**Kick-off: remote-controlled rescue buoy**

Lifeguards, harbour crews and ship's crews lose time, and sometimes a rescuer, when they swim out to a casualty. We will build a self-propelled, remote-controlled rescue buoy. One person throws it in and drives it to the casualty, who holds on and is brought back. A conscious casualty must also be able to drive it and read its state. Plan for 1,000 a year.

**Targets**
- Stows in a locker 1,150 x 900 x 300 mm. Mass at most 18 kg, ready for use.
- Floats with 40 kg of a casualty's weight on it, with every service opening above water. Its holds carry 400 N between them.
- At least 4 m/s empty, and 1.5 m/s towing one adult.
- 15 minutes at full power. The battery comes out without tools.
- Steers at low speed and can go astern.
- Pairs with our bought-in 2.4 GHz handset at 500 m, and reports position and heading to it.
- Sea water, sun and continuous immersion: IP68. It stays afloat when holed.
- Survives being thrown from a 3 m quay.
- Hair, clothing and limbs will be close to the drive. No opening toward turning parts may pass the standard 12 mm test finger.
- The drive can't start out of the water, and stops by itself within 10 seconds of leaving it. One control on board stops everything.
- Easy to see by day and in a searchlight.

**Making it**
We have an assembly hall, a small machine shop and a test tank. Our suppliers cover composites, plastics and rubber moulding of all kinds, foam conversion, sheet metal, casting, machining, finishing, electronics and cable assembly.

Please come back with a layout, the load cases behind it, and a plain list of what is met, missed or still to be tested.

## Design

**What the water and the casualty ask for**

A casualty needs some 15 kg of lift; the brief sets 40 kg. With about 15 kg of buoy, the hull must displace at least 55 litres. I take 60. In sea water that leaves 60 x 1.025 - 14.7 = 47 kg.

The holds carry 400 N, so 200 N each. The drive must push a casualty along while legs and clothing trail beside it, so its intake and outlet have to be barred.

**A hull that the casualty lies in**

A slim single float could hold 60 litres, but a person hanging on one side rolls it. A plain ring has no clean direction of travel. I choose a U: 1,000 mm long and 800 mm wide, with a notch about 410 mm across that takes the casualty's body. The chest lies on the deck and the hands reach forward to two grips.

**Two drives in the legs**

One central jet would blow into the notch, straight at the casualty. For the same thrust at the same jet speed it would also need twice the outlet area, equal to an 83 mm nozzle, and a steering gear. One jet in each leg, 295 mm off the centre line, avoids both. Unequal thrust steers the buoy even at a standstill, and reversing both should drive it astern. There is no rudder.

The shafts lie 56 mm above the lowest point. The deep forefoot carries the battery, so that the empty buoy floats level and about 98 mm deep. The top of the 80 mm pump bore is then at 96 mm, and the pumps prime themselves.

**Matching impeller, motor and bearings**

Three blades of 58 mm pitch turn at 6,000 rpm, which is 5.8 m/s of pitch speed. That suits a direct drive, so there is no gearbox to seal.

- **Torque:** the impeller should need about 1.46 N m at rest. The motor is rated at 1.6 N m and peaks at 2.3 N m. If the tank shows a need above 1.6, the pitch must come down.
- **Thrust:** with the motor at its rated 1.6 N m, I estimate 137 N a jet at rest and 95 N at 2 m/s, after the loss in the outlet guard.
- **Rotor bond:** 2,300 / (π x 10 x 45 x 5) = 0.33 MPa at peak.
- **Drive pin:** 2.3 N m across the 8 mm shaft puts 288 N on each shear face of the 3 mm pin, or 41 MPa.
- **Thrust bearing:** the front 608 takes up to 230 N, on shoulders going ahead and on circlips going astern. The rear one slides under a wave washer, so heat can't load the pair.

The motor sits in a sealed aluminium pod ahead of the impeller, in the water that cools it. Flange and housing are turned from 6061 and anodised. The shaft is 316 stainless, turned and ground. Two lip seals close the pod. The speed controller bolts to the flange's dry side. It is 46 mm across and passes the 48 mm port, so each drive goes in from astern as one unit.

Impeller, duct, nozzle and guards are injection moulded in glass-filled nylon. At 1,000 to 2,000 of each a year, tools suit their blades, vanes and bars better than milling does. They ask for draft, and for blades that don't overlap along the axis. The duct hangs on the pod, not on the hull, so the 0.5 mm tip gap doesn't depend on the hull's shrinkage.

**One skin, moulded round its fixings**

Two thermoformed halves would need a welded seam through both jet bays. The hull is instead rotationally moulded in one piece, in red HDPE with a 3.5 mm wall. The melt flows round the knurled inserts and the aluminium port rings, so no mounting screw opens a way through the wall. Only the bushes for vents and buttons are opened right through, and those parts seal them. A router then cuts the openings.

The process asks for rounded corners, and its shrinkage scatters by about 1 %. On the hatch rim's 107 mm screw radius that is 1.07 mm. Slots 2 mm longer than wide, with 0.25 mm of side clearance, take up 1.25 mm each way. The display has round oversize holes instead.

The grips are hollow loops of the same skin. The fingers of a big hand in a 5 mm neoprene glove take about 22 + 10 = 32 mm by 4 x (20 + 10) = 120 mm. A gap of 23 mm would pass bare fingers only, so the bar stands 35 to 37 mm off the hull, over a length of some 125 mm. Taken as a 165 mm beam on two ends, the bar sees 200 x 165 / 4 = 8,250 N mm. It is a tube about 28 mm wide and 30 mm high with R8 edges, some 2,200 mm³ of section modulus, so the stress is about 3.8 MPa; HDPE yields at some 20 MPa. EPDM covers and a nose bumper are compression moulded. Reflective tape marks the deck.

Four closed-cell foam blocks, 9 litres in all, go in through the hatch to keep a holed hull up.

**A hatch sized by the battery**

The pack is 25.9 V and 30 Ah. In plan it is 108 x 144 mm with rounded corners, which needs a 174 mm circle. The hatch rim's bore is 184 mm.

The ASA lid presses a moulded EPDM lip with about 36 N, shared by two quarter-turn latches. A land round the rim takes a knee on the lid, so that the lip isn't crushed. Rim, latch plates and knobs are moulded nylon; the cams are laser-cut stainless. The battery stands between two folded 2 mm aluminium brackets, held by two cam-buckle straps.

**Power, signals and leads**

Full power draws 2,150 / 25.9 = 83 A, through a 125 A fuse and a contactor to both controllers. The lid's power button lies in the contactor's coil circuit, so it stops both drives. Two electrodes in the belly, 50 mm under the empty waterline, arm them.

Radio, satellite receiver, compass and main board sit in a gasketed polycarbonate box, a second barrier to water. The aerial is under the plastic lid, above the waterline. The battery's plus and minus leads run side by side up to the fuse block, so that their fields largely cancel at the compass. The lid's leads have slack for a 60 mm lift.

Each grip has two sealed buttons; a display with two more keys faces the casualty from the nose. Motors, controllers, battery, buttons, glands, shaft seals, O-rings and bearings are bought.

The jets rest while a casualty climbs on. The driver lets the buoy drift the last few metres. Once the drive command has been zero for two seconds, the main board holds both jets off and ignores the grip buttons. They start again only when the casualty presses the display's start key, or the driver holds the command ahead for three seconds. Either may do so only once the casualty's head lies on the deck, well ahead of the intakes, or while the empty buoy is clear of everyone in the water; the buoy can't feel that itself. The main board also cuts both jets, ahead or astern, when a motor draws a fifth more current for 0.1 seconds than clear water takes at that speed; the speed controllers are bought with an output that reports both. The jets then stay off even if the driver still holds the command ahead. The same restart works only after the command has been back at zero for two seconds, and may be used only once hair and cord are free of the intakes.

**Building it and getting back in**

1. Mould, rout and leak-test the hull; put in the foam and the jets' cables.
2. Build the drives on the bench, slide them in and bolt them to the port rings. Then fit duct, impeller, nozzle, sponge baffle and guards.
3. Fit vents, keys, covers, bumper and display.
4. Lower the wired brackets through the hatch and screw them down. Add rim, seal, battery and lid.

To swap the battery, turn two latches, lay the lid aside on its leads, open two buckles and pull the battery's plugs. A drive comes out astern once guards, baffle, nozzle, impeller and duct are off.

**Check against the brief**

- Locker: met, 1,000 x 800 x 255 mm in 1,150 x 900 x 300.
- Mass: met on an estimate of 14.7 kg against 18; to be weighed.
- 40 kg afloat: met on displacement, with 47 kg of net lift. I expect 3 degrees nose down with the hatch clear; that trim is to be tested.
- 400 N on the holds: to be tested. The bars have ample strength by the sum above, but the grip roots need a sum and a pull test.
- Speed: to be tested. The estimates are 4.6 m/s empty and about 2 m/s towing.
- Running time: met with a new pack, 30 Ah / 93 A = 19 minutes even with the battery down at 23 V. 15 minutes take 23 Ah; the maker's curves must show that for a cold or aged pack.
- Battery without tools: to be tested. Latches, buckles and plugs open by hand, but the lid stays on its aerial and button leads, and these must let it lie clear of the hatch. That is a 206 mm shift; leads with slack for a 60 mm lift may have to be longer.
- Steering: met, 137 N x 0.295 m = 40 N m from one jet. Astern: thrust to be worked out and tested, as the reversed flow leaves downward through the intake slots.
- Control by the casualty: met by four grip buttons and the display.
- Handset range, position and heading: to be tested, after a link budget with the aerial only 125 mm above the water.
- IP68, floating when holed, the 3 m throw: to be tested. The foam lifts 9.2 kg of the 14.7, so the flooded parts must displace another 5.3 litres; that sum comes first, as does the battery's load on its straps in the throw.
- Sun and sea water: not shown. UV grades must be named, and the anodised pods salt-tested.
- Test finger: met. The widest gap is 8 mm, beside the outlet guard's hub; the intake slots are about 7 mm. Long hair and thin cord can still pass; that is to be tested. Finer openings would still let hair through, and the bay has no room for a much larger intake. So the controls keep both jets off while the casualty climbs on, and cut both when hair or cord loads an impeller. The current at which they cut is to be proved with hair and cord in the test tank.
- Stop control: met. Dry start and dry stop: to be tested; the setting is 5 seconds.
- Visibility: by day met by red hull and yellow lid; in a searchlight to be tested, and the sides may need tape too.
- 1,000 a year: met by the chosen processes; one hull mould, at about an hour each, need make only 4 a working day.

**Weak spots still open**

- Only 2 mm of water covers the pump bore when the buoy is empty. In waves it may draw air; the baffle only stops air from astern. If it does, the jets must sit lower.
- The outlet bars cost about 14 % of the thrust.
- The hand opening for a thick glove sets the grips' bars further off the hull, which loads their roots more. The pull test must show that they hold, or their 4 mm blends must grow.
- The buoy can't feel where the casualty's head is. If the driver stops the jets too late or restarts them too early, they run beside someone who is still climbing on, and only the cut-out for hair and cord is left. Before release this needs a sensor that feels where the head is.
- The drive's O-ring seals on moulded polyethylene, so every buoy needs a leak test with its drives in.

design.py (build123d, millimetres) builds the pieces and their assembly, and ends with product, the parts list, where each made piece names the folder of its shop programs. Part 1 of 3:

FILE: design.py
"""Remote-controlled water rescue buoy: a U-shaped rotomoulded float with a water jet in each leg.

x runs from the nose to the stern, +y is starboard, z is up.
"""
import math
from functools import cache

from build123d import *


# ---- Hull: table of offsets at ten stations, which fan out from the centre line to the stern of the starboard leg
WALL = 3.5
SKIN_TOLERANCE = 0.05  # the hull is one moulding; it is drawn as two like halves, knitted on the centre line
STERN, STERN_Z, RAKE = 992, 180, 3  # the transoms lean forward from their upper edges
CHINE_Z = 154  # the widest line of the outer side
NOTCH_Z, NOTCH_BAND = 86, 14  # the widest line of the notch, and half its upright band
CHINE = [(1, 0, 24), (6, 34, 24), (47, 80, 24), (124, 137, 22), (239, 206, 18), (394, 278, 14), (566, 337, 12), (734, 378, 10), (882, 399, 8), (1010, 402, 8)]  # x, y, half the upright band
NOTCH = [(645, 0), (648, 37), (660, 77), (685, 120), (722, 158), (767, 184), (817, 198), (871, 202), (937, 204), (1010, 206)]
# Each line gives, station by station: per cent of the way from chine to notch
DECK_LINES = [
    [(2, 192), (2, 193), (2, 193), (2, 191), (3, 187), (3, 182), (3, 178), (4, 175), (4, 172), (4, 172)],
    [(9, 210), (10, 210), (11, 210), (12, 209), (12, 205), (13, 198), (14, 193), (15, 190), (16, 187), (16, 186)],
    [(25, 224), (25, 224), (25, 224), (25, 223), (26, 220), (29, 214), (31, 208), (34, 203), (36, 200), (36, 199)],
    [(44, 231), (44, 231), (45, 231), (46, 230), (48, 226), (50, 220), (54, 214), (57, 208), (58, 206), (58, 205)],
    [(71, 236), (71, 236), (71, 233), (71, 227), (71, 218), (72, 208), (74, 199), (77, 196), (80, 200), (81, 200)],
    [(88, 209), (88, 207), (88, 201), (88, 190), (88, 176), (88, 165), (88, 157), (89, 157), (90, 165), (91, 168)],
    [(96, 146), (96, 146), (96, 144), (96, 138), (96, 132), (96, 128), (96, 126), (96, 127), (97, 131), (97, 133)]]
# The deep forefoot carries the battery, so that the empty buoy floats level, 98 deep, with impellers and nozzles wholly under water
BOTTOM_LINES = [
    [(95, 62), (95, 62), (95, 62), (95, 62), (95, 66), (94, 68), (94, 66), (95, 36), (96, 32), (96, 34)],
    [(75, 52), (75, 52), (75, 55), (75, 66), (76, 86), (78, 100), (81, 64), (85, 4), (86, 4), (86, 6)],
    [(41, 31), (41, 31), (41, 31), (41, 34), (39, 76), (33, 110), (22, 76), (12, 0), (17, 2), (18, 4)],
    [(13, 30), (13, 30), (13, 33), (15, 54), (17, 96), (14, 110), (9, 102), (6, 30), (8, 30), (10, 30)],
    [(3, 78), (3, 80), (3, 86), (4, 98), (4, 110), (4, 114), (4, 116), (4, 116), (7, 113), (8, 113)]]
SOLE_Z = 30  # flat underside of the legs
STERN_R, ROOT_R = 6, 4  # edges of the transoms; blends at the grips' roots
FILL_R = {"transom": 3.5, "bay": 2.5, "recess": 3.3, "boss": 2.5, "nacelle": 3}  # the melt fills the corners inside the hull
BOSS_WALL, BOSS_ROOT = 3.6, (1, 1.3)  # its cover over the inserts, and the width and height of the fill at their feet
ROOT_SPREAD = {"cover": 2.5, "socket": 1.4, "bumper": 0, "vent": 0}  # that fill is wider in narrow places, and a blend on the curved skin
COWL_X, COWL_SWEEP, COWL_HALF = 154, 88, 138  # crest of the display's cowl: its apex, and how far it sweeps aft at that half width
FACET = Plane((911, 272, 190), x_dir=(1, 0, -0.15), z_dir=(0.15, 0.055, 1))  # sloping flat on each leg, from the inner oblong
FACET_R = 8
OBLONG_L, OBLONG_W, OBLONG_PITCH, PLUG_D, PLUG_AFT = 58, 19, 74, 19, 45
RECESS_DEPTH, RECESS_DRAFT, RECESS_R, CAP_T = 4.5, 10, 0.8, 2.5
PEG_D, PEG_PITCH, PEG_L, PEG_BARB = 6, 34, 6, 0.5  # the caps snap into blind sockets
PAD_X, PAD_Y, PAD_Z = 132, 164, 48  # recess in the belly under the cradle
BUMPER_T = 3
BUMPER_EDGE = [(112, 0), (117, 36), (132, 59), (154, 74), (160, 180)]
BUMPER_SCREWS = [(70, 28), (124, 74)]  # underneath
ELECTRODE_Y, TERMINAL_T, TERMINAL_BARREL = 15, 0.75, 3.3  # the water sensor, in that recess, 50 under the empty waterline
STRIP_OUTLINE = [(179, 127, 0), (183, 152, 0), (239, 183, 250), (303, 207, 0), (299, 184, 0), (242, 162, 250)]
STRIP_T = 0.4
VENT_PAD_X, VENT_PAD_T, VENT_X, VENT_Y, VENT_L = 590, 3, 585, 11, 8  # on the deck, 86 over the empty waterline
VENT_PAD_OUTLINE = [(-18, -32, 10), (2, -32, 14), (18, -14, 12), (18, 14, 12), (2, 32, 14), (-18, 32, 10)]
# Four blocks of foam, 9 litres in all, keep a flooded hull afloat: middle, heading, length and width. Each sits on a dimple of the bottom.
FOAM_BLOCKS = {"aft": ((592, 218), 35, (150, 125)), "fore": ((420, 180), 20, (160, 105))}
FOAM_R, DIMPLE_D, DIMPLE_H, DIMPLE_DRAFT = 20, 20, 10, 45
CABLE_WAY = ((523, 98, 129), (648, 138, 112), (714, 204, 104), (698, 290, 76))  # between the foam and the notch
# Knurled inserts, moulded into the hull's wall: thread, pitch, diameter and height of the head, diameter and length of the shank.
INSERTS = {"M3": (3, 0.5, 7, 1, 5, 8.5), "M4": (4, 0.7, 8.5, 1, 6.5, 9),  # blind, with a domed end that the melt covers
           "floor": (5, 0.8, 14, 2, 10, 10), "electrode": (5, 0.8, 14, 5, 10, 10),  # closed toward the sea; their threads open inward
           "vent": (8, 1.25, 10, 2.5, 10, 9), "key": (12, 0.75, 14, 0, 14, 11.5)}  # bushes
GROOVE_Z, GROOVE_W, GROOVE_DEPTH, DOME_R, SPOT_FACE_D, BUSH_BORES = -4, 1.5, 0.5, 4, 22, {"vent": 6, "key": 10.2}
INSERT_HEAD, GASKET_T = INSERTS["M4"][3], 1.5  # the heads stop the sponge gaskets at a third of squeeze
INSERT_SLOT = 2  # rim, surrounds, grilles and cradle screw to the inserts through slots so much longer than wide, which take up the scatter of the hull's shrinkage
# A limiter stands on the insert's head wherever a screw holds rubber. Thread: height of its sleeve, diameter and thickness of its flange.
LIMITERS = {3: (0.7, 10, 0.5), 4: (1.5, 12, 0.8)}

# ---- Grips; outlines are corners (x, y, radius)
GRIP_H, GRIP_R, COVER_T, KEYPAD_T = 30, 8, 2, 2
GRIP_OUTLINE = [(138, 98, 15), (234, 273, 70), (303, 309, 200), (391, 341, 42), (448, 239, 15), (300, 130, 15)]
GRIP_HOLE = [(263, 196, 11), (277, 262, 20), (317, 283, 120), (385, 309, 11), (392, 241, 11)]  # a thick glove passes between bar and hull
COVER_OUTLINE = [(243, 298, 0), (273, 268, 0), (314, 288, 120), (360, 306, 0), (363, 353, 0), (263, 353, 0)]  # the aft end leans, so that the mould shuts off on it
COVER_SCREWS = [(282, 281), (321, 300)]  # underneath
KEYPAD_OUTLINE = [(201, 192, 2), (221, 233, 60), (246, 261, 3), (261, 247, 3), (260, 221, 3)]
GRIP_KEYS = [(226, 217), (242, 239)]
BUTTONS = {12: (0.75, 14, 9, 18), 16: (1, 18, 13, 24)}  # barrel: pitch, head, key, depth behind the panel
BUTTON_HEAD, BUTTON_TRAVEL, BUTTON_THREAD, LEAD_X, KEY_SQUEEZE = 1.5, 1.5, 12, 2, 0.3

# ---- Display, in the plane of the cowl's face; x runs down the slope
DISPLAY_X, DISPLAY_Z, DISPLAY_TILT = 200, 243, 20
BEZEL_OUTLINE = [(-34, 0, 140), (-20, -68, 40), (35, -103, 2), (28, 0, 600), (35, 103, 2), (-20, 68, 40)]
WINDOW_OUTLINE = [(-13.5, -30, 1), (-9, -43, 1), (9, -43, 1), (9, 43, 1), (-9, 43, 1), (-13.5, 30, 1)]
DISPLAY_KEYS = [(7, 65), (7, -65)]
BEZEL_T, HOUSING_T, DISPLAY_DEPTH = 2, 3, 5.3
DISPLAY_OPENING = [(-16, 58, 5), (9, 78, 5), (18, 72, 5), (18, 55, 5), (13, 46, 5)]  # starboard half
DISPLAY_SCREWS = [(-23, 18), (21.5, 28), (24, 84)]  # under the bezel
WAFER_HEAD, DISPLAY_FLOAT, DISPLAY_SINK = (8, 1), 2.2, 1.2  # their flat heads; the play round head and shank, which takes up the scatter of the hull's shrinkage
LCD_X, LCD_W, LCD_L, LCD_T, LCD_PINS_X = -2, 23, 86, 3, 9
POST_Y, POST_H, DISPLAY_BOARD = 48, 5, (106, 26)
BOARD_T = 1.6

# ---- Hatch; heights count from the ledge in the deck's well
HATCH_X, LEDGE_Z, WELL_R = 364, 221, 116
LID_R, LID_TOP, LID_T, PLATEAU_R, LID_RIBS = 114, 15, 2.5, 98, 20
OPENING_R, RIM_BORE_R, RIM_T, COLLAR_DEPTH = 96, 92, 4, 9
RIM_SCREW_R, RIM_SCREWS, RAMP_H, RAMP_W = 107, 8, 1.9, 2.8
RIM_SINK = (8.2, 2)  # width and depth of the recesses that keep the screws' heads under the seal's lip
SEAL_R, SEAL_W, SEAL_GROOVE, LID_GAP = 97.5, 3.5, 2, 1.3
SEAL_LIP = [(5.9, 4.6), (5.4, 5.3), (0.5, 2.9)]  # from the middle of the groove's floor; the lid bends it down by 2 with some 36 N
LAND_W, LAND_H = 2, 1.2  # round the rim's edge: it takes a knee on the lid, so that the lip isn't crushed
STIFFENER_Y, OUTER_STIFFENER_Y, STIFFENER_H, AERIAL = 28, 54, 20, (45, 45, 12)  # under the lid
LATCH_Y, LATCH_W, LATCH_T, KNOB_D, CUP_DEPTH = 80, 36, 2.5, 22, 8
WING = (3, 20, 11)  # on each knob, for finger and thumb; a latch turns with some 0.35 N m
LATCH_SCREWS = [(-13, -13.5), (13, -13.5)]
STEM_D, STEM_SQUARE, CAM_T, CAM_REACH, CAM_W, STOP_ARC = 9, 6, 2, 17, 11, 60
STEM_GLAND, SEAL_LEAD_IN, SEAL_LEAD_ANGLE = (12.2, 2.6), 1.4, 18  # bore and width for the stem's O-ring; gland and stem have a lead-in to ISO 3601-2
PANEL_X, PANEL_SIZE, FITTING_Y = 60, (36, 48, 1.5), 12

# ---- Jet
JET_Y, JET_Z, BULKHEAD, BAY_HALF, BAY_R = 295, 56, 780, 47, 15
NACELLE_R, NACELLE_L, NACELLE_EDGE = 56, 85, 4  # carries the bulkhead below the sole
GULLY = ((3, -53, -1), (15, -46, -7), 2)  # inside, where nacelle, bay and bottom meet, the melt leaves a gully: from, to, radius
FLANGE_D, FLANGE_T, FLANGE_PCD, FLANGE_SCREWS, PORT_D, PILOT_L = 86, 7, 72, 6, 48, 6
RING_W, RING_T, RING_R = 10, 11, 3  # moulded into the bulkhead, round the port
FACE_SEAL_R, FACE_CORD, FACE_GROOVE = 27.5, 3, (4, 2.25)  # grooves: width, depth
SPIGOT_END, SPIGOT_SEAL_Z, SPIGOT_CORD, SPIGOT_GROOVE, POD_SCREW_Z = 21, 18, 2, (2.7, 1.55), 11
MOUTH_D, MOUTH_END, LEAD_IN = 52, 14, 2  # the screws' holes lie in a wider step, which the O-ring passes untouched
FLANGE_TAP, HOUSING_TAP = (8, 10), (7, 9)  # M3: depth of thread and of hole
PHASE_R, PHASE_ANGLES, PHASE_HOLE = 18, (155, 180, 205), 5.5
ESC_D, ESC_L, ESC_FOOT, ESC_SCREW_Y, ESC_NOTCH = 46, 50, 3, 18, (11, 30)  # the notch for the phase leads: from the axis, and its length
POD_D, STATOR_D, ROTOR_D, STACK_FROM, STACK_TO, END_TURNS = 58, 50, 28, 37, 82, 9
BEARING_D, BEARING_W, FRONT_BEARING_Z, REAR_BEARING_Z, SEAL_Z = 22, 7, 11, 93, 103
# Bearings 608 C3: the front one, in a 22 M7 seat, takes the thrust, ahead on shoulders and astern on circlips; the rear one slides in a 22 H7 seat. The shoulders touch the outer rings only
BEARING_SEAT, SLIDING_SEAT, BEARING_RELIEF = BEARING_D - 0.01, BEARING_D + 0.015, 18
# Circlips DIN 472 and DIN 471: the groove's diameter; the ring's thickness and width; the lugs' height, their holes and the gap between them
BORE_CLIP, SHAFT_CLIP = (23, 1, 2.5, 4.2, 2, 5.1), (7.6, 0.8, 1.5, 3.2, 1.2, 1.8)
CLIP_PLAY, SHAFT_STUB = 0.1, 2  # a groove is so much wider than its ring; the shaft's length ahead of the front bearing
WAVE_WASHER, WAVE_H, WAVE_FREE = (21.6, 17.8, 0.3), 1.2, 2.06  # behind the rear bearing: 30 N of preload
TAIL_Z, NOSE_D, NOSE_END, DUCT_SCREW_R = 106, 30, 117, 20.5
SHAFT_D, SEAT_D, COLLAR_D, SHAFT_END, PIN_Z, PIN_D, PIN_L = 8, 10, 12, 156, 122, 3, 22  # the hub's skirt stops the pin both ways
THREAD, RELIEF, SOCKET = (6, 1), (4.6, 2), (3, 4)  # the shaft's end: diameter and pitch; diameter and width of its relief; the hexagon that holds it against the nut
HUB_D, HUB_FROM, HUB_TO = 30, 119, 145
SLEEVE_D, SLEEVE_HEAD, PIN_SLOT = 12, (15, 6.5), (3.1, 5)  # the steel sleeve in the hub; its head's diameter and length; its slot's width and depth
BORE_D, TIP_GAP, BLADES, BLADE_PITCH, BLADE_WRAP = 80, 0.5, 3, 58, 100
DUCT_FROM, DUCT_TO, LUG_R = 102, 150, 47.5
EXIT_Z, EXIT_D, VANES, CONE_L = 195, 68, 5, 9
BAFFLE_Z, BAFFLE_T, BAFFLE_SQUEEZE, BAFFLE_STOPS = 183.5, 20, 2, 8
SURROUND_Z, SURROUND_D, SURROUND_T, SURROUND_H, SPOKES, GUARD_RINGS = 86, 160, 3, 5.5, 6, range(15, 61, 9)
OUTLET, OUTLET_R = (SURROUND_Z - JET_Z, 0), EXIT_D / 2 + 3  # its barred window
GUARD_W, SPOKE_W, BAR_TAPER, BAR_NOSE = 2, 2.8, 0.2, 0.9  # rings and spokes are rounded where the jet meets them
SURROUND_SCREWS = [(x, y) for x in (-23, 23) for y in (-64, 64)]
GRILLE_FROM, GRILLE_TO, GRILLE_HALF, GRILLE_T, TROUGH_R = 1, 203, 71, 3, NACELLE_R
SLOTS, SLOTS_X, SLOT_L, SLOT_W, SLOT_PITCH = (4, 8), 95, 40, 7, 10.5
GRILLE_SCREWS = [(x, y) for x in (80, 175) for y in (-64, 64)]

# ---- Battery cradle and control box
BATTERY = (108, 144, 130)
BATTERY_SOCKETS = {"power": (-38, 0, (24, 34, 14)), "charging": (28, 0, (12, 9, 10))}  # keyed, open toward the stern
SHEET_T, BEND_R, CRADLE_HALF, CRADLE_H, CRADLE_W, UPRIGHT_FROM = 2, 2, 55.5, 135, 145.4, 9
CHEEK_L, CHEEK_KNEE, CHEEK_TOP = 52, 40, 20  # the cheeks are gussets: their length at the foot, the height from which they taper, their length at the top
FOOT_FROM, FOOT_Y, FOOT_SCREW_Y = 4, 46, 59
FOOT_SCREWS = [(x, y) for x in (-14, -42) for y in (-FOOT_SCREW_Y, FOOT_SCREW_Y)]
STANDOFF_Y, STANDOFF_Z, STANDOFF_MID, STANDOFF_D, STANDOFF_L = 50, 30, 80, 7.1, 8
STRAP_Y, STRAP_W, STRAP_T, BUCKLE, SLOT_Z, CUSHION_W, CUSHION_T = 34, 25, 1.2, (34, 30, 10), 126, 23, 6
BOX_SIZE, BOX_WALL, BOX_LID_T, BOX_GASKET_T, BOX_GAP, BOX_STOP_R, BOX_POST_R = (112, 72, 35), 2.5, 3, 3, 2, 3.7, 7
GLANDS_X, GLAND_Z = (-30, -10, 10, 30), 13.5
MAIN_BOARD, BOARD_Y, BOARD_Z = (84, 50), -4, 7.5
BOARD_HOLES = [(x, y) for x in (-37.5, 37.5) for y in (-20.5, 20.5)]
MAIN_PLUGS = {"button": -29.5, "starboard jet": -20.5, "display": -9.5, "supply": 2, "coil": 12, "port jet": 22, "sensor": 30}  # side entry, in a row toward the glands
PLUG_ROW, SUPPLY_CONTACTS, MODULE_X, MODULE_PLUG_Y = 24, 17, 20, -20  # the supply's plug is deeper than the others
DISPLAY_PLUGS, DISPLAY_PLUG_Y = {"main": 0, "grip": 22, "key": 36}, -7  # those for the keys stand on both sides

DRAFT, SHUT_OFF = 1, 4  # degrees: on walls, and where a mould's halves shut on each other
CORNER_R, STEP_R = 1.3, 0.6  # inside corners of the mouldings: between walls, and at low steps and in grooves
CLEARANCE = {3: 3.4, 4: 4.5, 5: 5.5, 12: 12.2, 16: 16.2}  # holes for screws and panel fittings
HEAD_D = {d: INSERTS[f"M{d}"][2] for d in LIMITERS}
LIMITER_HOLE = {d: HEAD_D[d] + 0.3 for d in LIMITERS}
UP, DOWN = (Align.CENTER, Align.CENTER, Align.MIN), (Align.CENTER, Align.CENTER, Align.MAX)
DISPLAY = Plane(Location((DISPLAY_X, 0, DISPLAY_Z), (0, DISPLAY_TILT, 0)))
DISPLAY_SEAT = DISPLAY.offset(-DISPLAY_DEPTH)
GRIP_TOP, GRIP_BOTTOM = CHINE_Z + GRIP_H / 2, CHINE_Z - GRIP_H / 2
RIM_TOP = INSERT_HEAD + RIM_T
LID_SEAT = RIM_TOP + LID_GAP
STEM_L = LID_TOP + LATCH_T - CUP_DEPTH + COLLAR_DEPTH  # from the cup's floor to the cam
SLEEVE_END = LATCH_T - CUP_DEPTH - STEM_L + 0.2
FLOOR_Z = PAD_Z + INSERTS["floor"][-1]  # the cradle stands on the inserts, metal on metal
SHAFT_START, FRONT_SHOULDER, SHAFT_SHOULDER = FRONT_BEARING_Z - SHAFT_STUB, FRONT_BEARING_Z + BEARING_W, HUB_TO - RELIEF[1]
BORE_GROOVE = (BORE_CLIP[0], FRONT_SHOULDER, FRONT_SHOULDER + BORE_CLIP[1] + CLIP_PLAY)  # the circlips' grooves: diameter, from, to
SHAFT_GROOVE = (SHAFT_CLIP[0], FRONT_BEARING_Z - SHAFT_CLIP[1] - CLIP_PLAY, FRONT_BEARING_Z)
TROUGH_Z = JET_Z - SOLE_Z + INSERT_HEAD  # the jet's axis over the grille's flanges


# ---------------------------------------------------------------- sketches and features that many pieces use
def outline(corners, grow=0.0):
    """A face through corners (x, y, radius), grown all round."""
    with BuildSketch() as shape:
        with BuildLine():
            Polyline(*(c[:2] for c in corners), close=True)
        make_face()
        for x, y, radius in corners:
            if radius:
                fillet(shape.vertices().sort_by_distance((x, y, 0))[0], radius)
        if grow:
            offset(amount=grow)
    face = shape.face()
    return face if face.normal_at().Z > 0 else -face


def profile(*points):
    """The half section (r, z) of a round piece; a third number rounds that corner."""
    return Plane.XZ * outline([(*corner, 0)[:3] for corner in points])


def both_sides(points):
    return [*points, *((x, -y, *rest) for x, y, *rest in reversed(points) if y)]


def around(radius, count, start=0):
    return [(radius * math.cos(a), radius * math.sin(a)) for a in (math.radians(start + 360 * k / count) for k in range(count))]


def lean(height, angle=DRAFT):
    return height * math.tan(math.radians(angle))


def countersunk(d, through):
    """Clearance hole and seat of an ISO 10642 screw, down from z = 0."""
    r, head = CLEARANCE[d] / 2, d * 1.12
    with BuildPart() as hole:
        revolve(profile((0, 3), (head + lean(3), 3), (head, 0), (r, r - head), (r, -through), (0, -through)), Axis.Z)
    return hole.part


def insert_slots(places, width):
    """Slots that point to the middle of their pattern, so that the piece stays centred however the hull shrinks. Their screws clamp it at 0.25 N m."""
    middle = sum(map(Vector, places), Vector()) / len(places)
    with BuildSketch() as slots:
        with Locations(*(Location((x, y), math.degrees(math.atan2(y - middle.Y, x - middle.X))) for x, y in places)):
            SlotCenterToCenter(INSERT_SLOT, width)
    return slots.sketch


def tapped(d, pitch, thread, depth):
    """A blind tapped hole, down from z = 0."""
    core = (d - pitch) / 2
    with BuildPart() as hole:
        revolve(profile((0, 1), (d / 2, 1), (d / 2, -thread), (core, -thread), (core, -depth), (0, -depth - 0.6 * core)), Axis.Z)
    return hole.part


def paired(half):
    """A starboard half joined with its mirror image."""
    return half.fuse(half.mirror(Plane.XZ))


# ---------------------------------------------------------------- the hull's lines
@cache
def station(k):
    """The control points round the hull at one station; negative stations lie to port."""
    if k < 0:
        return [(x, -y, z) for x, y, z in station(-k)]
    if k >= len(CHINE):
        return [tuple(2 * p - q for p, q in zip(a, b)) for a, b in zip(station(k - 1), station(k - 2))]
    (xo, yo, band), (xi, yi) = CHINE[k], NOTCH[k]
    ring = [(0, CHINE_Z), (0, CHINE_Z + band), *(line[k] for line in DECK_LINES), *((100, NOTCH_Z + s * NOTCH_BAND) for s in (1, 0, -1)),
            *(line[k] for line in BOTTOM_LINES), (0, CHINE_Z - band)]
    return [(xo + (xi - xo) * share / 100, yo + (yi - yo) * share / 100, z) for share, z in ring]


def batten(point, t):
    """A fair curve (cubic B-spline) along the control points point(0), point(1), ... at t."""
    k, f = math.floor(t), t % 1
    weights = ((1 - f) ** 3, 3 * f**3 - 6 * f * f + 4, 3 * (f + f * f - f**3) + 1, f**3)
    return [sum(w * c for w, c in zip(weights, column)) / 6 for column in zip(*(point(k + i) for i in (-1, 0, 1, 2)))]


def blend(a, b, reach):
    """The higher of two heights, with the corner between them rounded."""
    return max(a, b) + max(reach - abs(a - b), 0) ** 3 / (6 * reach**2)


def cowl(x, y):
    """Height of the display's cowl: a flat face toward the rider, and a bonnet that falls away from its crest."""
    crest = COWL_X + COWL_SWEEP * abs(y / COWL_HALF) ** 2.6
    face, top = (DISPLAY_Z - lean(at - DISPLAY_X, DISPLAY_TILT) for at in (x, crest))
    ahead, steep = crest - x, 0.25 + 0.75 * math.tanh((y / 70) ** 2)
    return -blend(-face, steep * ahead + 0.003 * ahead * abs(ahead) - top, 12 + 16 * steep)


def skin_point(u, v):
    """u runs round the hull from the chine over the deck (0 to 18), v from the centre line to the stern (0 to 9)."""
    x, y, z = batten(lambda k: batten(lambda i: station(k)[i % 18], u), v)
    return Vector(x, y, blend(z, cowl(x, y), 20) if 1 < u % 18 < 7 else z)


@cache
def skin_normal(u, v):
    at = skin_point(u, v)
    return at, (skin_point(u + 0.002, v) - at).cross(skin_point(u, v + 0.002) - at).normalized()


@cache
def skin(proud=0.0):
    """The starboard half of the hull's smooth body, or of one that stands so much proud of it. Sections lie closer over the cowl."""
    steps = {2: 6, 3: 12, 4: 14, 5: 5}
    panels = [[*(i + k / steps.get(i, 3) for i in range(first, last) for k in range(steps.get(i, 3))), last] for first, last in ((-2, 12), (12, 16))]  # topsides, bottom
    vs = [-2 / 6, -1 / 6, *(i + k / n for i, n in enumerate((6, 6, 6, 6, 4, 3, 3, 3, 3)) for k in range(n)), 9]

    def point(u, v):
        at, out = skin_normal(u, v)
        if v in (vs[0], vs[-1]):  # flat ends, which are trimmed off
            chine, notch = skin_point(0, v), skin_point(10, v)
            return (at + out * proud).project_to_plane(Plane(chine, z_dir=(notch - chine).cross(Vector(0, 0, 1))))
        return at + out * proud

    def curve(us, v):
        return Edge.make_spline([point(u, v) for u in us], [(point(u + step, v) - point(u, v)) / step for u, step in ((us[0], 0.002), (us[-1], -0.002))], parameters=us, scale=False)

    return Solid.make_loft([Wire([curve(us, v) for us in panels]) for v in vs])


@cache
def on_skin(x, y, up):
    """The place where the deck (up = 1) or the bottom (up = -1) lies over x, y; its z points outward."""
    at, out = max(skin().find_intersection_points(Axis((x, abs(y), 0), (0, 0, 1))), key=lambda hit: up * hit[0].Z)
    out, side = out * math.copysign(1, up * out.Z), -1 if y < 0 else 1
    out = Vector(out.X, side * out.Y, out.Z)
    return Plane((x, y, at.Z), x_dir=Vector(0, 1, 0).cross(out), z_dir=out).location


# ---------------------------------------------------------------- where things sit on the hull; side is 1 to starboard, -1 to port
SIDES = (1, -1)
HATCH = Pos(HATCH_X, 0, LEDGE_Z)
FLIP = Rot(180, 0, 0)


def jet(side):
    return Location((BULKHEAD, side * JET_Y, JET_Z), (0, 90, 0))


def transom(side):
    return Location((STERN - lean(STERN_Z - SURROUND_Z, RAKE), side * JET_Y, SURROUND_Z), (0, 90 + RAKE, 0))


def sole(side):
    return Pos(BULKHEAD, side * JET_Y, SOLE_Z)


def on_facet(side, aft, out):
    at, normal, along = FACET.from_local_coords((aft, out, 0)), FACET.z_dir, FACET.x_dir
    return Plane(*((p.X, side * p.Y, p.Z) for p in (at, along, normal))).location


def oblong_seats(side):
    return [on_facet(side, 0, out) * Pos(0, 0, -RECESS_DEPTH) for out in (0, OBLONG_PITCH)]


def plug_seat(side):
    return on_facet(side, PLUG_AFT, OBLONG_PITCH / 2) * Pos(0, 0, -RECESS_DEPTH)


def cradle(end):
    """The fore (-1) or aft (1) half of the battery's cradle."""
    return Location((HATCH_X + end * CRADLE_HALF, 0, FLOOR_Z), (0, 0, 90 - 90 * end))


def flange_screws():
    return around(FLANGE_PCD / 2, FLANGE_SCREWS, 30)


def insert_seats(side):
    """For each job: the kind of insert, and its places on the outer face of the wall."""
    return {"surround": ("M4", [transom(side) * Pos(x, y) for x, y in SURROUND_SCREWS]),
            "grille": ("M4", [sole(side) * Pos(x, y) * FLIP for x, y in GRILLE_SCREWS]),
            "rim": ("M4", [HATCH * Pos(x, y) for x, y in around(RIM_SCREW_R, RIM_SCREWS, 180 / RIM_SCREWS) if y * side > 0]),
            "bumper": ("M4", [on_skin(x, side * y, -1) for x, y in BUMPER_SCREWS]),
            "display": ("M3", [DISPLAY_SEAT.location * Pos(x, side * y) for x, y in DISPLAY_SCREWS]),
            "cover": ("M3", [Pos(x, side * y, GRIP_BOTTOM) * FLIP for x, y in COVER_SCREWS]),
            "cradle": ("floor", [Pos(HATCH_X + end * (CRADLE_HALF + x), y, PAD_Z) * FLIP for end in (-1, 1) for x, y in FOOT_SCREWS if y * side > 0]),
            "sensor": ("electrode", [Pos(HATCH_X, side * ELECTRODE_Y, PAD_Z) * FLIP]),
            "vent": ("vent", [on_skin(VENT_X, side * VENT_Y, 1)]),
            "key": ("key", [Pos(x, side * y, GRIP_TOP) for x, y in GRIP_KEYS])}


def socket_seats(side):
    return [plug_seat(side), *(seat * Pos(s * PEG_PITCH / 2, 0) for seat in oblong_seats(side) for s in SIDES)]


# ---------------------------------------------------------------- hull and what covers it
@cache
def grip_loop(proud=0.0):
    with BuildPart() as loop:
        with BuildSketch(Plane.XY.offset(CHINE_Z)):
            add(outline(GRIP_OUTLINE, proud))
            add(outline(GRIP_HOLE, -proud), mode=Mode.SUBTRACT)
        extrude(amount=GRIP_H / 2 + proud, both=True)
        levels = loop.edges().group_by(Axis.Z)
        fillet(levels[0] + levels[-1], GRIP_R + proud)
    return loop.part


def recess(floor, depth, draft, wall, corner=0):
    """A drafted recess up from z = 0, whose floor(grow) is a face; with a wall, the bulge that it makes inside the hull."""
    grow = wall * math.tan(math.radians(45 - draft / 2))
    with BuildPart() as tool:
        loft([Pos(0, 0, z) * floor(grow + lean(z + wall, draft)) for z in ((-wall, depth) if wall else (0, depth / 2, depth))])
        if corner + wall:
            fillet(tool.edges().group_by(Axis.Z)[0], corner + wall)
    return tool.part


def slot(length, width):
    with BuildSketch() as shape:
        SlotOverall(length, width) if length > width else Circle(width / 2)
    return shape.face()


def rounded(length, width, radius):
    with BuildSketch() as shape:
        RectangleRounded(length, width, radius)
    return shape.face()


def bay(wall=0.0):
    """The flooded bay of a jet, open below and astern."""
    foot = BAY_HALF + lean(2 * BAY_HALF + 30)
    with BuildPart() as room:
        extrude(outline([(-BAY_HALF, -BAY_HALF, BAY_R), (BAY_HALF + 30, -foot, 0), (BAY_HALF + 30, foot, 0), (-BAY_HALF, BAY_HALF, BAY_R)], wall).moved(Pos(0, 0, -wall)), STERN - BULKHEAD + 20)
        fillet(room.edges().group_by(Axis.Z)[0], 2 + wall)
    return room.part


def nacelle(wall=0.0):
    """An ogive ahead of the bulkhead, round the jet's axis."""
    radius, arc = NACELLE_R - wall, (NACELLE_L**2 + NACELLE_R**2) / (2 * NACELLE_R) - wall
    tip = -math.sqrt(arc**2 - (arc - radius) ** 2)
    with BuildPart() as ogive:
        with BuildSketch(Plane.XZ.rotated((0, 0, 180))) as section:
            with BuildLine():
                TangentArc((radius, 0), (0, tip), tangent=(0, -1))
                Polyline((0, tip), (0, 0), (radius, 0))
            make_face()
        revolve(section.sketch, Axis.Z)
        split(bisect_by=Plane.XY.offset(-1.1 * wall), keep=Keep.BOTTOM)  # the melt lies thicker round the port ring
        fillet(ogive.edges().group_by(Axis.Z)[-1], FILL_R["nacelle"] if wall else NACELLE_EDGE)
    return ogive.part


@cache
def hull_form(wall=0.0):
    """The starboard half as the mould forms it; with a wall, the room inside."""
    floor, low, aft = 2 * lean(RECESS_DEPTH, RECESS_DRAFT), SOLE_Z + wall, STERN - wall
    stern, underside = Plane(transom(1)), Plane(sole(1) * FLIP)
    recesses = [([HATCH], lambda g: slot(0, 2 * (WELL_R + g)), 25, 3, WELL_R - LID_R),
                ([DISPLAY_SEAT.location], lambda g: outline(BEZEL_OUTLINE, 0.5 + g), 12, DISPLAY_TILT + 1, 1.5),
                (oblong_seats(1), lambda g: slot(OBLONG_L - floor + 2 * g, OBLONG_W - floor + 2 * g), 8, RECESS_DRAFT, RECESS_R),
                ([plug_seat(1)], lambda g: slot(0, PLUG_D - floor + 2 * g), 8, RECESS_DRAFT, RECESS_R)]

    def in_plane(edge, plane):
        return all(abs(plane.to_local_coords(edge @ t).Z + wall) < 0.02 for t in (0.2, 0.5))

    with BuildPart() as form:
        add(skin(-wall))
        add(grip_loop(-wall))
        fillet([edge for root in form.faces().sort_by(SortBy.AREA)[-1].inner_wires() for edge in root.edges()], ROOT_R + wall)
        extrude(Plane.XZ * outline([(0, low, 0), (aft + lean(low - STERN_Z, RAKE), low, 0), (aft + lean(300 - STERN_Z, RAKE), 300, 0), (0, 300, 0)]), -500, mode=Mode.INTERSECT)
        with Locations(FACET.offset(-wall).location):
            Box(400, 400, 60, align=UP, mode=Mode.SUBTRACT)
        fillet([e for e in form.edges() if in_plane(e, FACET) and not in_plane(e, stern)], FACET_R - wall)
        fillet([e for e in form.edges() if (in_plane(e, stern) or wall and in_plane(e, underside)) and (e @ 0.5).Z > SOLE_Z + 1], FILL_R["transom"] if wall else STERN_R)
        with Locations(jet(1)):
            add(bay(wall), mode=Mode.SUBTRACT)
        if wall:
            fillet([e for e in form.edges(Select.NEW) if in_plane(e, stern) or in_plane(e, underside)], FILL_R["bay"])
        with Locations(jet(1)):
            add(nacelle(wall))
        if wall:
            fillet(form.edges(Select.NEW), FILL_R["nacelle"])
            run = Vector(GULLY[1]) - Vector(GULLY[0])
            add(jet(1) * Solid.make_cylinder(GULLY[2], run.length, Plane(GULLY[0], z_dir=run)))
        with Locations(Pos(HATCH_X, 0, PAD_Z) * FLIP):
            add(recess(lambda g: rounded(PAD_X + 2 * g, PAD_Y + 2 * g, 12 + g), 20, 65, wall), mode=Mode.SUBTRACT)
        with Locations(*(on_skin(*middle, -1) * Pos(0, 0, -DIMPLE_H) for middle, *_ in FOAM_BLOCKS.values())):
            add(recess(lambda g: slot(0, DIMPLE_D + 2 * g), 2 * DIMPLE_H, DIMPLE_DRAFT, wall, 3), mode=Mode.SUBTRACT)
        for places, shape, depth, draft, corner in recesses:
            with Locations(*places):
                add(recess(shape, depth, draft, wall, corner), mode=Mode.SUBTRACT)
            if wall:
                fillet([e for e in form.edges(Select.NEW) if (e @ 0.5).Y > 0.1], FILL_R["recess"])
    return form.part


def grooved(r):
    """The side of an insert (r, z) from the hull's face inward; the wall runs into its groove."""
    root = r - GROOVE_DEPTH
    return [(r, 0), (r, GROOVE_Z), (root, GROOVE_Z), (root, GROOVE_Z - GROOVE_W), (r, GROOVE_Z - GROOVE_W)]


def domed(side, length, nose):
    """A round body with that side, which ends in a round nose behind its length."""
    r = side[-1][0]
    with BuildPart() as body:
        with BuildSketch(Plane.XZ):
            with BuildLine():
                Polyline(*[(r - nose, -length - nose)] * (nose < r), (0, -length - nose), (0, side[0][1]), *side, (r, -length))
                TangentArc((r, -length), (r - nose, -length - nose), tangent=(0, -1))
            make_face()
        revolve(axis=Axis.Z)
    return body.part


def ring_blank(proud=0.0):
    rim, bore = (FLANGE_PCD / 2 + s * RING_W / 2 for s in SIDES)
    with BuildPart() as blank:
        revolve(Plane.XZ * outline([(bore, proud, 0), (rim, proud, 0), *((r, z, 0) for r, z in grooved(rim)[1:]), (rim, -RING_T, RING_R), (bore, -RING_T, RING_R)]), Axis.Z)
    return blank.part


def pockets(side):
    """All that stands on the mould's face and is covered by the melt: its shape, its boss in the hull, and its places."""
    def root(r, out=1):
        return [(r + 2.5 * out * BOSS_ROOT[0], 1.5 * BOSS_ROOT[1] - WALL), (r, -WALL - BOSS_ROOT[1])]

    def covered(flank, length, places, spread):
        r = flank[-1][0]
        nose = min(r, DOME_R)
        return domed([(flank[0][0], 0.5), *flank[1:]], length, nose), domed(root(r + BOSS_WALL, spread) if spread else [(r + BOSS_WALL, 0)], length, nose + BOSS_WALL), places

    peg, (rim, bore) = PEG_D / 2, (FLANGE_PCD / 2 + s * (RING_W / 2 + BOSS_WALL) for s in SIDES)
    with BuildPart() as collar:
        corners = [*((r, z, 0) for r, z in (*root(bore, -1)[::-1], *root(rim))), *((r, -RING_T - BOSS_WALL, RING_R + BOSS_WALL) for r in (rim, bore))]
        revolve(Plane.XZ * outline(corners), Axis.Z)
    return [*(covered(grooved(INSERTS[kind][-2] / 2), INSERTS[kind][-1], places, ROOT_SPREAD.get(job, 1)) for job, (kind, places) in insert_seats(side).items()),
            covered([(peg, 0), (peg, -PEG_L / 2), (peg + PEG_BARB, -PEG_L / 2 - 0.1)], PEG_L - 1, socket_seats(side), ROOT_SPREAD["socket"]),
            (ring_blank(0.5), collar.part, [jet(side)])]


@cache
def hull_moulding():
    """The starboard half as it leaves the mould."""
    features = [(place * pin, place * boss) for pin, boss, places in pockets(1) for place in places]
    with BuildPart() as room:
        add(hull_form(WALL))
        add([boss for _, boss in features], mode=Mode.SUBTRACT)
        fillet(room.edges(Select.NEW) & room.faces().sort_by(SortBy.AREA)[-2:].edges(), FILL_R["boss"])  # those on the curved deck and bottom
    with BuildPart() as shell:
        add(hull_form())
        add([pin for pin, _ in features], mode=Mode.SUBTRACT)
        add(room.part, mode=Mode.SUBTRACT)
    return shell.part


def hull_holes(side):
    """Each drilled hole of one side, the drive's port and those that open the bushes: where it starts, its diameter and its depth."""
    return [(jet(side), PORT_D, RING_T), *((place * Pos(0, 0, -INSERTS[kind][-1]), d, DOME_R + WALL + 1) for kind, d in BUSH_BORES.items() for place in insert_seats(side)[kind][1])]


def spot_faces(side):
    """Where the melt is cut off the inner ends of the floor's inserts, through the hatch."""
    return [(place.position.X, place.position.Y) for job in ("cradle", "sensor") for place in insert_seats(side)[job][1]]


def display_cut():
    """The display's opening in plan, at the depth to which the router cuts it from above."""
    slope, middle = math.radians(DISPLAY_TILT), DISPLAY_SEAT.offset(-WALL / 2).origin
    return Pos(middle.X, 0, middle.Z - 9) * outline([(x * math.cos(slope), y, r) for x, y, r in both_sides(DISPLAY_OPENING)])


def make_hull():
    with BuildPart() as hull:
        add(hull_moulding())
        with Locations(HATCH):
            Cylinder(OPENING_R, 3 * WALL, mode=Mode.SUBTRACT)
        extrude(display_cut(), 20, mode=Mode.SUBTRACT)
        add([place * FLIP * Solid.make_cylinder(d / 2, depth) for place, d, depth in hull_holes(1)], mode=Mode.SUBTRACT)
        with Locations(*((x, y, FLOOR_Z) for x, y in spot_faces(1))):
            Cylinder(SPOT_FACE_D / 2, 3 * WALL, align=UP, mode=Mode.SUBTRACT)
        split(bisect_by=Plane.XZ.offset(-0.4 * SKIN_TOLERANCE), keep=Keep.BOTTOM)
    return hull.part.fuse(hull.part.mirror(Plane.XZ), glue=True, tol=SKIN_TOLERANCE)


def make_port_ring():
    """Its rim is knurled."""
    with BuildPart() as port:
        add(ring_blank())
        with Locations(*flange_screws()):
            Hole(2.5)
    return port.part


@cache
def foam_block(which):
    """Moulded to fit between bottom and deck. It passes the hatch upright, and is pushed outboard until it springs over its dimple."""
    middle, heading, size = FOAM_BLOCKS[which]
    with BuildPart() as block:
        extrude(Location(middle, heading) * rounded(*size, FOAM_R), 300)
        add(hull_form(WALL), mode=Mode.INTERSECT)
    return block.part


def make_starboard_foam():
    return foam_block("aft")


def make_port_foam():
    return mirror(foam_block("aft"), Plane.XZ)


def make_starboard_fore_foam():
    return foam_block("fore")


def make_port_fore_foam():
    return mirror(foam_block("fore"), Plane.XZ)


def nose_region():
    """All that lies ahead of the bumper's edge, to starboard."""
    apex, *curve, corner, side = BUMPER_EDGE
    with BuildPart() as region:
        with BuildSketch():
            with BuildLine():
                Spline(apex, *curve, corner, tangents=((0, 1), (1, 0.55)))
                Polyline(corner, side, (-20, side[1]), (-20, 0), apex)
            make_face()
        extrude(amount=300, dir=(0, 0, 1))
    return region.part


def make_bumper():
    with BuildPart() as bumper:
        add(skin(BUMPER_T))
        add(nose_region(), mode=Mode.INTERSECT)
        add(skin(), mode=Mode.SUBTRACT)
        with Locations(*insert_seats(1)["bumper"][1]):
            Cylinder(LIMITER_HOLE[4] / 2, 4 * BUMPER_T, mode=Mode.SUBTRACT)
    return paired(bumper.part)


def cover_moulding():
    with BuildPart() as cover:
        add(grip_loop(COVER_T))
        extrude(Pos(0, 0, GRIP_BOTTOM - 10) * outline(COVER_OUTLINE), GRIP_H + 20, mode=Mode.INTERSECT)
        add(grip_loop(), mode=Mode.SUBTRACT)
    return cover.part


def make_starboard_grip_cover():
    with BuildPart() as cover:
        add(cover_moulding())
        with Locations(*insert_seats(1)["cover"][1]):
            Cylinder(LIMITER_HOLE[3] / 2, 4 * COVER_T, mode=Mode.SUBTRACT)
    return cover.part


def make_port_grip_cover():
    return mirror(make_starboard_grip_cover(), Plane.XZ)


def make_keypad():
    with BuildPart() as pad:
        with BuildSketch():
            add(outline(KEYPAD_OUTLINE))
            with Locations(*GRIP_KEYS):
                Circle(6, mode=Mode.SUBTRACT)
        extrude(amount=KEYPAD_T)
    return pad.part


def make_starboard_strip():
    with BuildPart() as strip:
        extrude(Pos(0, 0, GRIP_TOP) * outline(STRIP_OUTLINE), 100)
        add(skin(STRIP_T), mode=Mode.INTERSECT)
        add(skin(), mode=Mode.SUBTRACT)
    return strip.part


def make_port_strip():
    return mirror(make_starboard_strip(), Plane.XZ)


def make_vent_pad():
    """Seals under the flanges of the two vents."""
    own = on_skin(VENT_PAD_X, 0, 1).inverse()
    with BuildPart() as pad:
        extrude(Pos(0, 0, -6) * outline(VENT_PAD_OUTLINE), 6 + VENT_PAD_T)
        fillet(pad.edges().group_by(Axis.Z)[-1], 1)
        split(bisect_by=Plane.XZ, keep=Keep.BOTTOM)
        add(skin().moved(own), mode=Mode.SUBTRACT)
        with Locations(own * insert_seats(1)["vent"][1][0]):
            Cylinder(INSERTS["vent"][2] / 2 + 0.1, 4 * VENT_PAD_T, mode=Mode.SUBTRACT)
    return paired(pad.part)


def leg_cap(length, width, pegs):
    """A cap for a recess in a leg; its hollow pegs snap into blind sockets."""
    r, less, neck = PEG_D / 2, 2 * (lean(RECESS_DEPTH, RECESS_DRAFT) + RECESS_R), -PEG_L / 2
    with BuildPart() as cap:
        extrude(slot(length - less, width - less), CAP_T, taper=3)
        fillet(cap.edges().group_by(Axis.Z)[-1], 0.8)
        with Locations(*pegs):
            add(round_part((r - 1.5, 0), (r + 0.1, 0), (r + 0.1, neck), (r + PEG_BARB, neck - 0.1), (r + PEG_BARB, neck - 0.6), (r - 0.4, 0.4 - PEG_L), (r - 1.35, 0.4 - PEG_L)))
    return cap.part


def make_oblong_insert():
    return leg_cap(OBLONG_L, OBLONG_W, [(s * PEG_PITCH / 2, 0) for s in SIDES])


def make_round_plug():
    return leg_cap(PLUG_D, PLUG_D, [(0, 0)])


# ---------------------------------------------------------------- display
def make_display_gasket():
    with BuildPart() as gasket:
        with BuildSketch():
            add(outline(BEZEL_OUTLINE, -0.6))
            add(outline(both_sides(DISPLAY_OPENING)), mode=Mode.SUBTRACT)
            with Locations(*both_sides(DISPLAY_SCREWS)):
                Circle(HEAD_D[3] / 2 + 0.2, mode=Mode.SUBTRACT)
        extrude(amount=GASKET_T)
    return gasket.part


def make_display_housing():
    """Carries window, bezel, keys and board. z = 0 is the face on the gasket. The hull's recess locates it; the screws only clamp it, at 0.15 N m."""
    shank, head, floor = (INSERTS["M3"][0] + DISPLAY_FLOAT) / 2, (WAFER_HEAD[0] + DISPLAY_FLOAT) / 2, HOUSING_T - DISPLAY_SINK
    with BuildPart() as housing:
        extrude(outline(BEZEL_OUTLINE), HOUSING_T, taper=DRAFT)
        extrude(outline(WINDOW_OUTLINE, -2), HOUSING_T, taper=-DRAFT, mode=Mode.SUBTRACT)
        with Locations(*DISPLAY_KEYS):
            Cylinder(CLEARANCE[12] / 2, 3 * HOUSING_T, mode=Mode.SUBTRACT)
        with Locations(*both_sides(DISPLAY_SCREWS)):
            add(round_part((0, 0), (shank, 0), (shank, floor), (head, floor), (head + lean(DISPLAY_SINK), HOUSING_T), (0, HOUSING_T)), mode=Mode.SUBTRACT)
        with Locations(*((LCD_X, s * POST_Y) for s in SIDES)):
            add(revolve(profile((0.85, 0), (2.6, 0), (2.6 - lean(POST_H), -POST_H), (0.85, -POST_H)), Axis.Z, mode=Mode.PRIVATE))
            Cylinder(0.85, 1, align=UP, mode=Mode.SUBTRACT)
    return housing.part


def make_bezel():
    with BuildPart() as bezel:
        with BuildSketch():
            add(outline(BEZEL_OUTLINE))
            add(outline(WINDOW_OUTLINE, 0.3), mode=Mode.SUBTRACT)
            with Locations(*DISPLAY_KEYS):
                Circle(BUTTONS[12][1] / 2 + 0.25, mode=Mode.SUBTRACT)
        extrude(amount=BEZEL_T)
    return bezel.part


def make_window():
    with BuildPart() as window:
        extrude(outline(WINDOW_OUTLINE), BEZEL_T)
    return window.part


def bare_board(size, holes, d):
    with BuildPart() as board:
        with BuildSketch():
            RectangleRounded(*size, 2)
            with Locations(*holes):
                Circle(d / 2, mode=Mode.SUBTRACT)
        extrude(amount=BOARD_T)
    return board.part


def make_display_board():
    return bare_board(DISPLAY_BOARD, [(s * POST_Y, 0) for s in SIDES], 2.7)


# ---------------------------------------------------------------- hatch
def make_rim_gasket():
    with BuildPart() as gasket:
        with BuildSketch():
            Circle(LID_R + 0.5)
            Circle(OPENING_R + 0.5, mode=Mode.SUBTRACT)
            with PolarLocations(RIM_SCREW_R, RIM_SCREWS, 180 / RIM_SCREWS):
                Circle(HEAD_D[4] / 2 + 0.2, mode=Mode.SUBTRACT)
        extrude(amount=GASKET_T)
    return gasket.part


def make_hatch_rim():
    """The chamfer under the collar is the ramp on which the cams draw the lid down."""
    groove, collar, half = RIM_TOP - SEAL_GROOVE, OPENING_R - 0.5, SEAL_W / 2
    screws = around(RIM_SCREW_R, RIM_SCREWS, 180 / RIM_SCREWS)
    with BuildPart() as rim:
        revolve(profile((RIM_BORE_R, RAMP_H - COLLAR_DEPTH), (RIM_BORE_R + RAMP_W, -COLLAR_DEPTH), (collar - 0.2, -COLLAR_DEPTH), (collar, INSERT_HEAD, CORNER_R), (LID_R + 0.5, INSERT_HEAD),
                        (LID_R + 0.4, RIM_TOP + LAND_H), (LID_R + 0.4 - LAND_W, RIM_TOP + LAND_H), (LID_R + 0.3 - LAND_W, RIM_TOP, STEP_R),
                        (SEAL_R + half + 0.1, RIM_TOP), (SEAL_R + half, groove, STEP_R), (SEAL_R - half, groove, STEP_R), (SEAL_R - half - 0.1, RIM_TOP), (RIM_BORE_R + 1, RIM_TOP), (RIM_BORE_R + 0.2, RIM_TOP - 0.8)), Axis.Z)
        extrude(Pos(0, 0, RIM_TOP) * insert_slots(screws, CLEARANCE[4]), -RIM_T, mode=Mode.SUBTRACT)
        extrude(Pos(0, 0, RIM_TOP + LAND_H) * insert_slots(screws, RIM_SINK[0]), -LAND_H - RIM_SINK[1], taper=DRAFT, mode=Mode.SUBTRACT)
    return rim.part

def make_hatch_seal():
    """A lip that leans outward: it follows the lid between the latches, and the water outside presses it on."""
    half = SEAL_W / 2
    with BuildPart() as seal:
        revolve(profile(*((SEAL_R + r, *rest) for r, *rest in ((-half, 0, STEP_R), (half, 0, STEP_R), (half + 0.1, SEAL_GROOVE), *SEAL_LIP, (-half - 0.1, SEAL_GROOVE)))), Axis.Z)
    return seal.part


def latch(side):
    """On the lid's top face, y outward."""
    return Location((0, side * LATCH_Y, LID_TOP), (0, 0, 90 - 90 * side))


def make_lid():
    under, floor, low = LID_TOP - LID_T, LID_SEAT + LID_T, LID_TOP - LID_T - STIFFENER_H
    with BuildPart() as stiffeners:  # they bear a knee on the lid, and their ends centre it in the rim
        with BuildSketch(Plane.XY.offset(under + 0.5)):
            with PolarLocations(STIFFENER_Y, 4):
                Rectangle(1.6, 2 * PLATEAU_R)
            with PolarLocations(OUTER_STIFFENER_Y, 2, 90):
                Rectangle(1.6, 2 * PLATEAU_R)
        extrude(amount=-STIFFENER_H - 0.5, taper=0.6)
        revolve(profile((0, low), (RIM_BORE_R - 2.5, low), (RIM_BORE_R - 0.6, low + 3), (RIM_BORE_R - 0.4, LID_SEAT + 0.5), (PLATEAU_R - 1.5, LID_SEAT + 0.5), (PLATEAU_R - 1.5, LID_TOP), (0, LID_TOP)), Axis.Z, mode=Mode.INTERSECT)
    with BuildPart() as lid:
        revolve(profile((0, LID_TOP), (PLATEAU_R - 0.8, LID_TOP), (PLATEAU_R, LID_TOP - 0.8), (PLATEAU_R + 0.2, floor, CORNER_R), (LID_R - LID_T - 0.2, floor, CORNER_R), (LID_R - LID_T, LID_TOP), (LID_R - 0.8, LID_TOP), (LID_R - 0.2, LID_TOP - 0.6),
                        (LID_R, LID_SEAT), (PLATEAU_R - LID_T, LID_SEAT), (PLATEAU_R - LID_T - 0.2, under, CORNER_R), (0, under)), Axis.Z)
        with BuildSketch(Plane.XY.offset(floor - 0.5)):  # ribs across the finger trough
            with PolarLocations((PLATEAU_R + LID_R - LID_T) / 2, LID_RIBS):
                Rectangle(LID_R - PLATEAU_R, 1.7)
        extrude(amount=LID_TOP - floor - 0.5, taper=DRAFT)
        add(stiffeners.part)
        screws = [latch(side) * Pos(x, y) for side in SIDES for x, y in LATCH_SCREWS]
        with Locations(*screws):
            Cone(2.35, 2.5, 9.2, align=DOWN)
            Cylinder(0.85, 7.7, align=DOWN, mode=Mode.SUBTRACT)
        with Locations(*(latch(side) for side in SIDES)):
            Cylinder(KNOB_D / 2 + 2.7, LID_T, align=DOWN, mode=Mode.SUBTRACT)
        with Locations(*((PANEL_X, s * FITTING_Y, LID_TOP) for s in SIDES)):
            Cylinder(CLEARANCE[16] / 2, LID_T, align=DOWN, mode=Mode.SUBTRACT)
    return lid.part


def sector(inner, outer, start, arc):
    with BuildSketch() as shape:
        with BuildLine():
            a, b = CenterArc((0, 0), inner, start, arc), CenterArc((0, 0), outer, start, arc)
            Line(a @ 0, b @ 0)
            Line(a @ 1, b @ 1)
        make_face()
    face = shape.face()
    return face if face.normal_at().Z > 0 else -face


def make_latch_plate():
    """Plate, cup and the stem's sleeve; the lug under the sleeve stops the cam at both ends of its quarter turn."""
    cup, floor, stem = KNOB_D / 2 + 0.4, LATCH_T - CUP_DEPTH, STEM_D / 2 + 0.12
    end, gland, gland_floor = SLEEVE_END, STEM_GLAND[0] / 2, floor - SEAL_LEAD_IN - STEM_GLAND[1]
    with BuildPart() as plate:
        with BuildSketch():
            Circle(LATCH_W / 2)
            add(outline([(-LATCH_W / 2, 0, 0), (-LATCH_W / 2, -LATCH_W / 2, 2), (LATCH_W / 2, -LATCH_W / 2, 2), (LATCH_W / 2, 0, 0)]))
        extrude(amount=LATCH_T, taper=3)
        fillet(plate.edges().group_by(Axis.Z)[-1], 0.8)
        revolve(profile((0, 0), (cup + 2.1, 0), (cup + 1.9, floor - 2.5), (8.6, floor - 2.5), (8.3, end), (0, end)), Axis.Z)
        revolve(profile((0, LATCH_T), (cup + 0.2, LATCH_T), (cup, floor), (gland + lean(SEAL_LEAD_IN, SEAL_LEAD_ANGLE), floor, 0.2), (gland, floor - SEAL_LEAD_IN, 1),
                        (gland, gland_floor), (stem, gland_floor), (stem - lean(STEM_L, 0.55), end), (0, end)), Axis.Z, mode=Mode.SUBTRACT)
        extrude(Pos(0, 0, end) * sector(6.3, 8.2, 270 - STOP_ARC / 2, STOP_ARC), -CAM_T)
        with Locations(*LATCH_SCREWS):
            Cylinder(1.2, 3 * LATCH_T, mode=Mode.SUBTRACT)
    return plate.part


def make_latch_knob():
    """z = 0 bears on the cup's floor. The stem goes through its O-ring with silicone grease."""
    tip = STEM_D / 2 - lean(STEM_L, 0.55)
    with BuildPart() as knob:
        revolve(profile((0, 3), (KNOB_D / 2 - 2, 3), (KNOB_D / 2 - 1.8, CUP_DEPTH - 0.5), (KNOB_D / 2 - 0.2, CUP_DEPTH - 0.5), (KNOB_D / 2, 0), (STEM_D / 2, 0),
                        (tip, SEAL_LEAD_IN - STEM_L, 1), (tip - lean(SEAL_LEAD_IN, SEAL_LEAD_ANGLE), -STEM_L), (0, -STEM_L)), Axis.Z)
        with BuildSketch(Plane.XY.offset(3)):
            Rectangle(*WING[:2])
        extrude(amount=WING[2], taper=DRAFT)
        fillet(knob.edges().group_by(Axis.Z)[-1].filter_by(Axis.X), 3)
        with BuildSketch(Plane.XY.offset(-STEM_L)):
            RectangleRounded(STEM_SQUARE - 0.3, STEM_SQUARE - 0.3, 0.6)
        extrude(amount=0.1 - CAM_T)
        revolve(profile((0, -1), (1.05, -1), (1.22, -STEM_L - CAM_T), (0, -STEM_L - CAM_T)), Axis.Z, mode=Mode.SUBTRACT)
    return knob.part


def make_latch_cam():
    with BuildPart() as cam:
        with BuildSketch():
            Circle(8.7)
            add(outline([(-CAM_W / 2, 0, 0), (CAM_W / 2, 0, 0), (CAM_W / 2, CAM_REACH, 5), (-CAM_W / 2, CAM_REACH, 5)]))
            add(sector(6, 10, 180 - STOP_ARC / 2, 90 + STOP_ARC), mode=Mode.SUBTRACT)
            Rectangle(STEM_SQUARE, STEM_SQUARE, mode=Mode.SUBTRACT)
        extrude(amount=CAM_T)
    return cam.part


def make_hatch_panel():
    with BuildPart() as panel:
        with BuildSketch():
            RectangleRounded(*PANEL_SIZE[:2], 2.5)
            with GridLocations(0, 2 * FITTING_Y, 1, 2):
                Circle(CLEARANCE[16] / 2, mode=Mode.SUBTRACT)
        extrude(amount=PANEL_SIZE[2])
    return panel.part


# ---------------------------------------------------------------- jet
def phase_holes():
    return [around(PHASE_R, 1, angle)[0] for angle in PHASE_ANGLES]


def pod_screws(radius):
    return [Rot(0, 0, angle) * Location((radius, 0, POD_SCREW_Z), (0, 90, 0)) for angle in (0, 120, 240)]


def flange_sections():
    """The half section in three runs: dry side, wet side, and the bearing's bore."""
    pilot, rim, step, spigot, seat, relief = PORT_D / 2 - 0.25, FLANGE_D / 2, MOUTH_D / 2 - 0.05, STATOR_D / 2 - 0.025, BEARING_SEAT / 2, BEARING_RELIEF / 2
    return ([(pilot - 1, -PILOT_L), (pilot, 1 - PILOT_L), (pilot, 0), (rim - 0.5, 0), (rim, 0.5)],
            [(rim, FLANGE_T - 0.5), (rim - 0.5, FLANGE_T), (step, FLANGE_T), (step, MOUTH_END - 0.3), (step - 0.3, MOUTH_END), (spigot, MOUTH_END), (spigot, SPIGOT_END - 0.5), (spigot - 0.5, SPIGOT_END)],
            [(seat + 0.5, SPIGOT_END), (seat, SPIGOT_END - 0.5), (seat, FRONT_BEARING_Z), (relief, FRONT_BEARING_Z), (relief, SHAFT_START - 1)])


def make_drive_flange():
    """Closes the hull, carries the pod and its front bearing, and cools the speed controller on its dry side."""
    dry, wet, bore = flange_sections()
    root, start, end = BORE_GROOVE
    with BuildPart() as flange:
        revolve(profile((0, -PILOT_L), *dry, *wet, *bore, (0, bore[-1][1])), Axis.Z)
        with BuildSketch(Plane.XY.offset(start)):  # groove of the circlip
            Circle(root / 2)
        extrude(amount=end - start, mode=Mode.SUBTRACT)
        with BuildSketch(Plane.XY.offset(SPIGOT_SEAL_Z)):  # groove of the pod's O-ring
            Circle(STATOR_D / 2)
            Circle(STATOR_D / 2 - SPIGOT_GROOVE[1], mode=Mode.SUBTRACT)
        extrude(amount=SPIGOT_GROOVE[0] / 2, both=True, mode=Mode.SUBTRACT)
        with BuildSketch():  # groove of the hull's O-ring
            Circle(FACE_SEAL_R + FACE_GROOVE[0] / 2)
            Circle(FACE_SEAL_R - FACE_GROOVE[0] / 2, mode=Mode.SUBTRACT)
        extrude(amount=FACE_GROOVE[1], mode=Mode.SUBTRACT)
        with Locations(*flange_screws()):
            Cylinder(CLEARANCE[5] / 2, 3 * FLANGE_T, mode=Mode.SUBTRACT)
        with Locations(*phase_holes()):  # potted round the leads
            Cylinder(PHASE_HOLE / 2, 3 * SPIGOT_END, mode=Mode.SUBTRACT)
        with Locations(*(Pos(0, s * ESC_SCREW_Y, -PILOT_L) * FLIP for s in SIDES), *pod_screws(MOUTH_D / 2)):
            add(tapped(3, 0.5, *FLANGE_TAP), mode=Mode.SUBTRACT)
    return flange.part
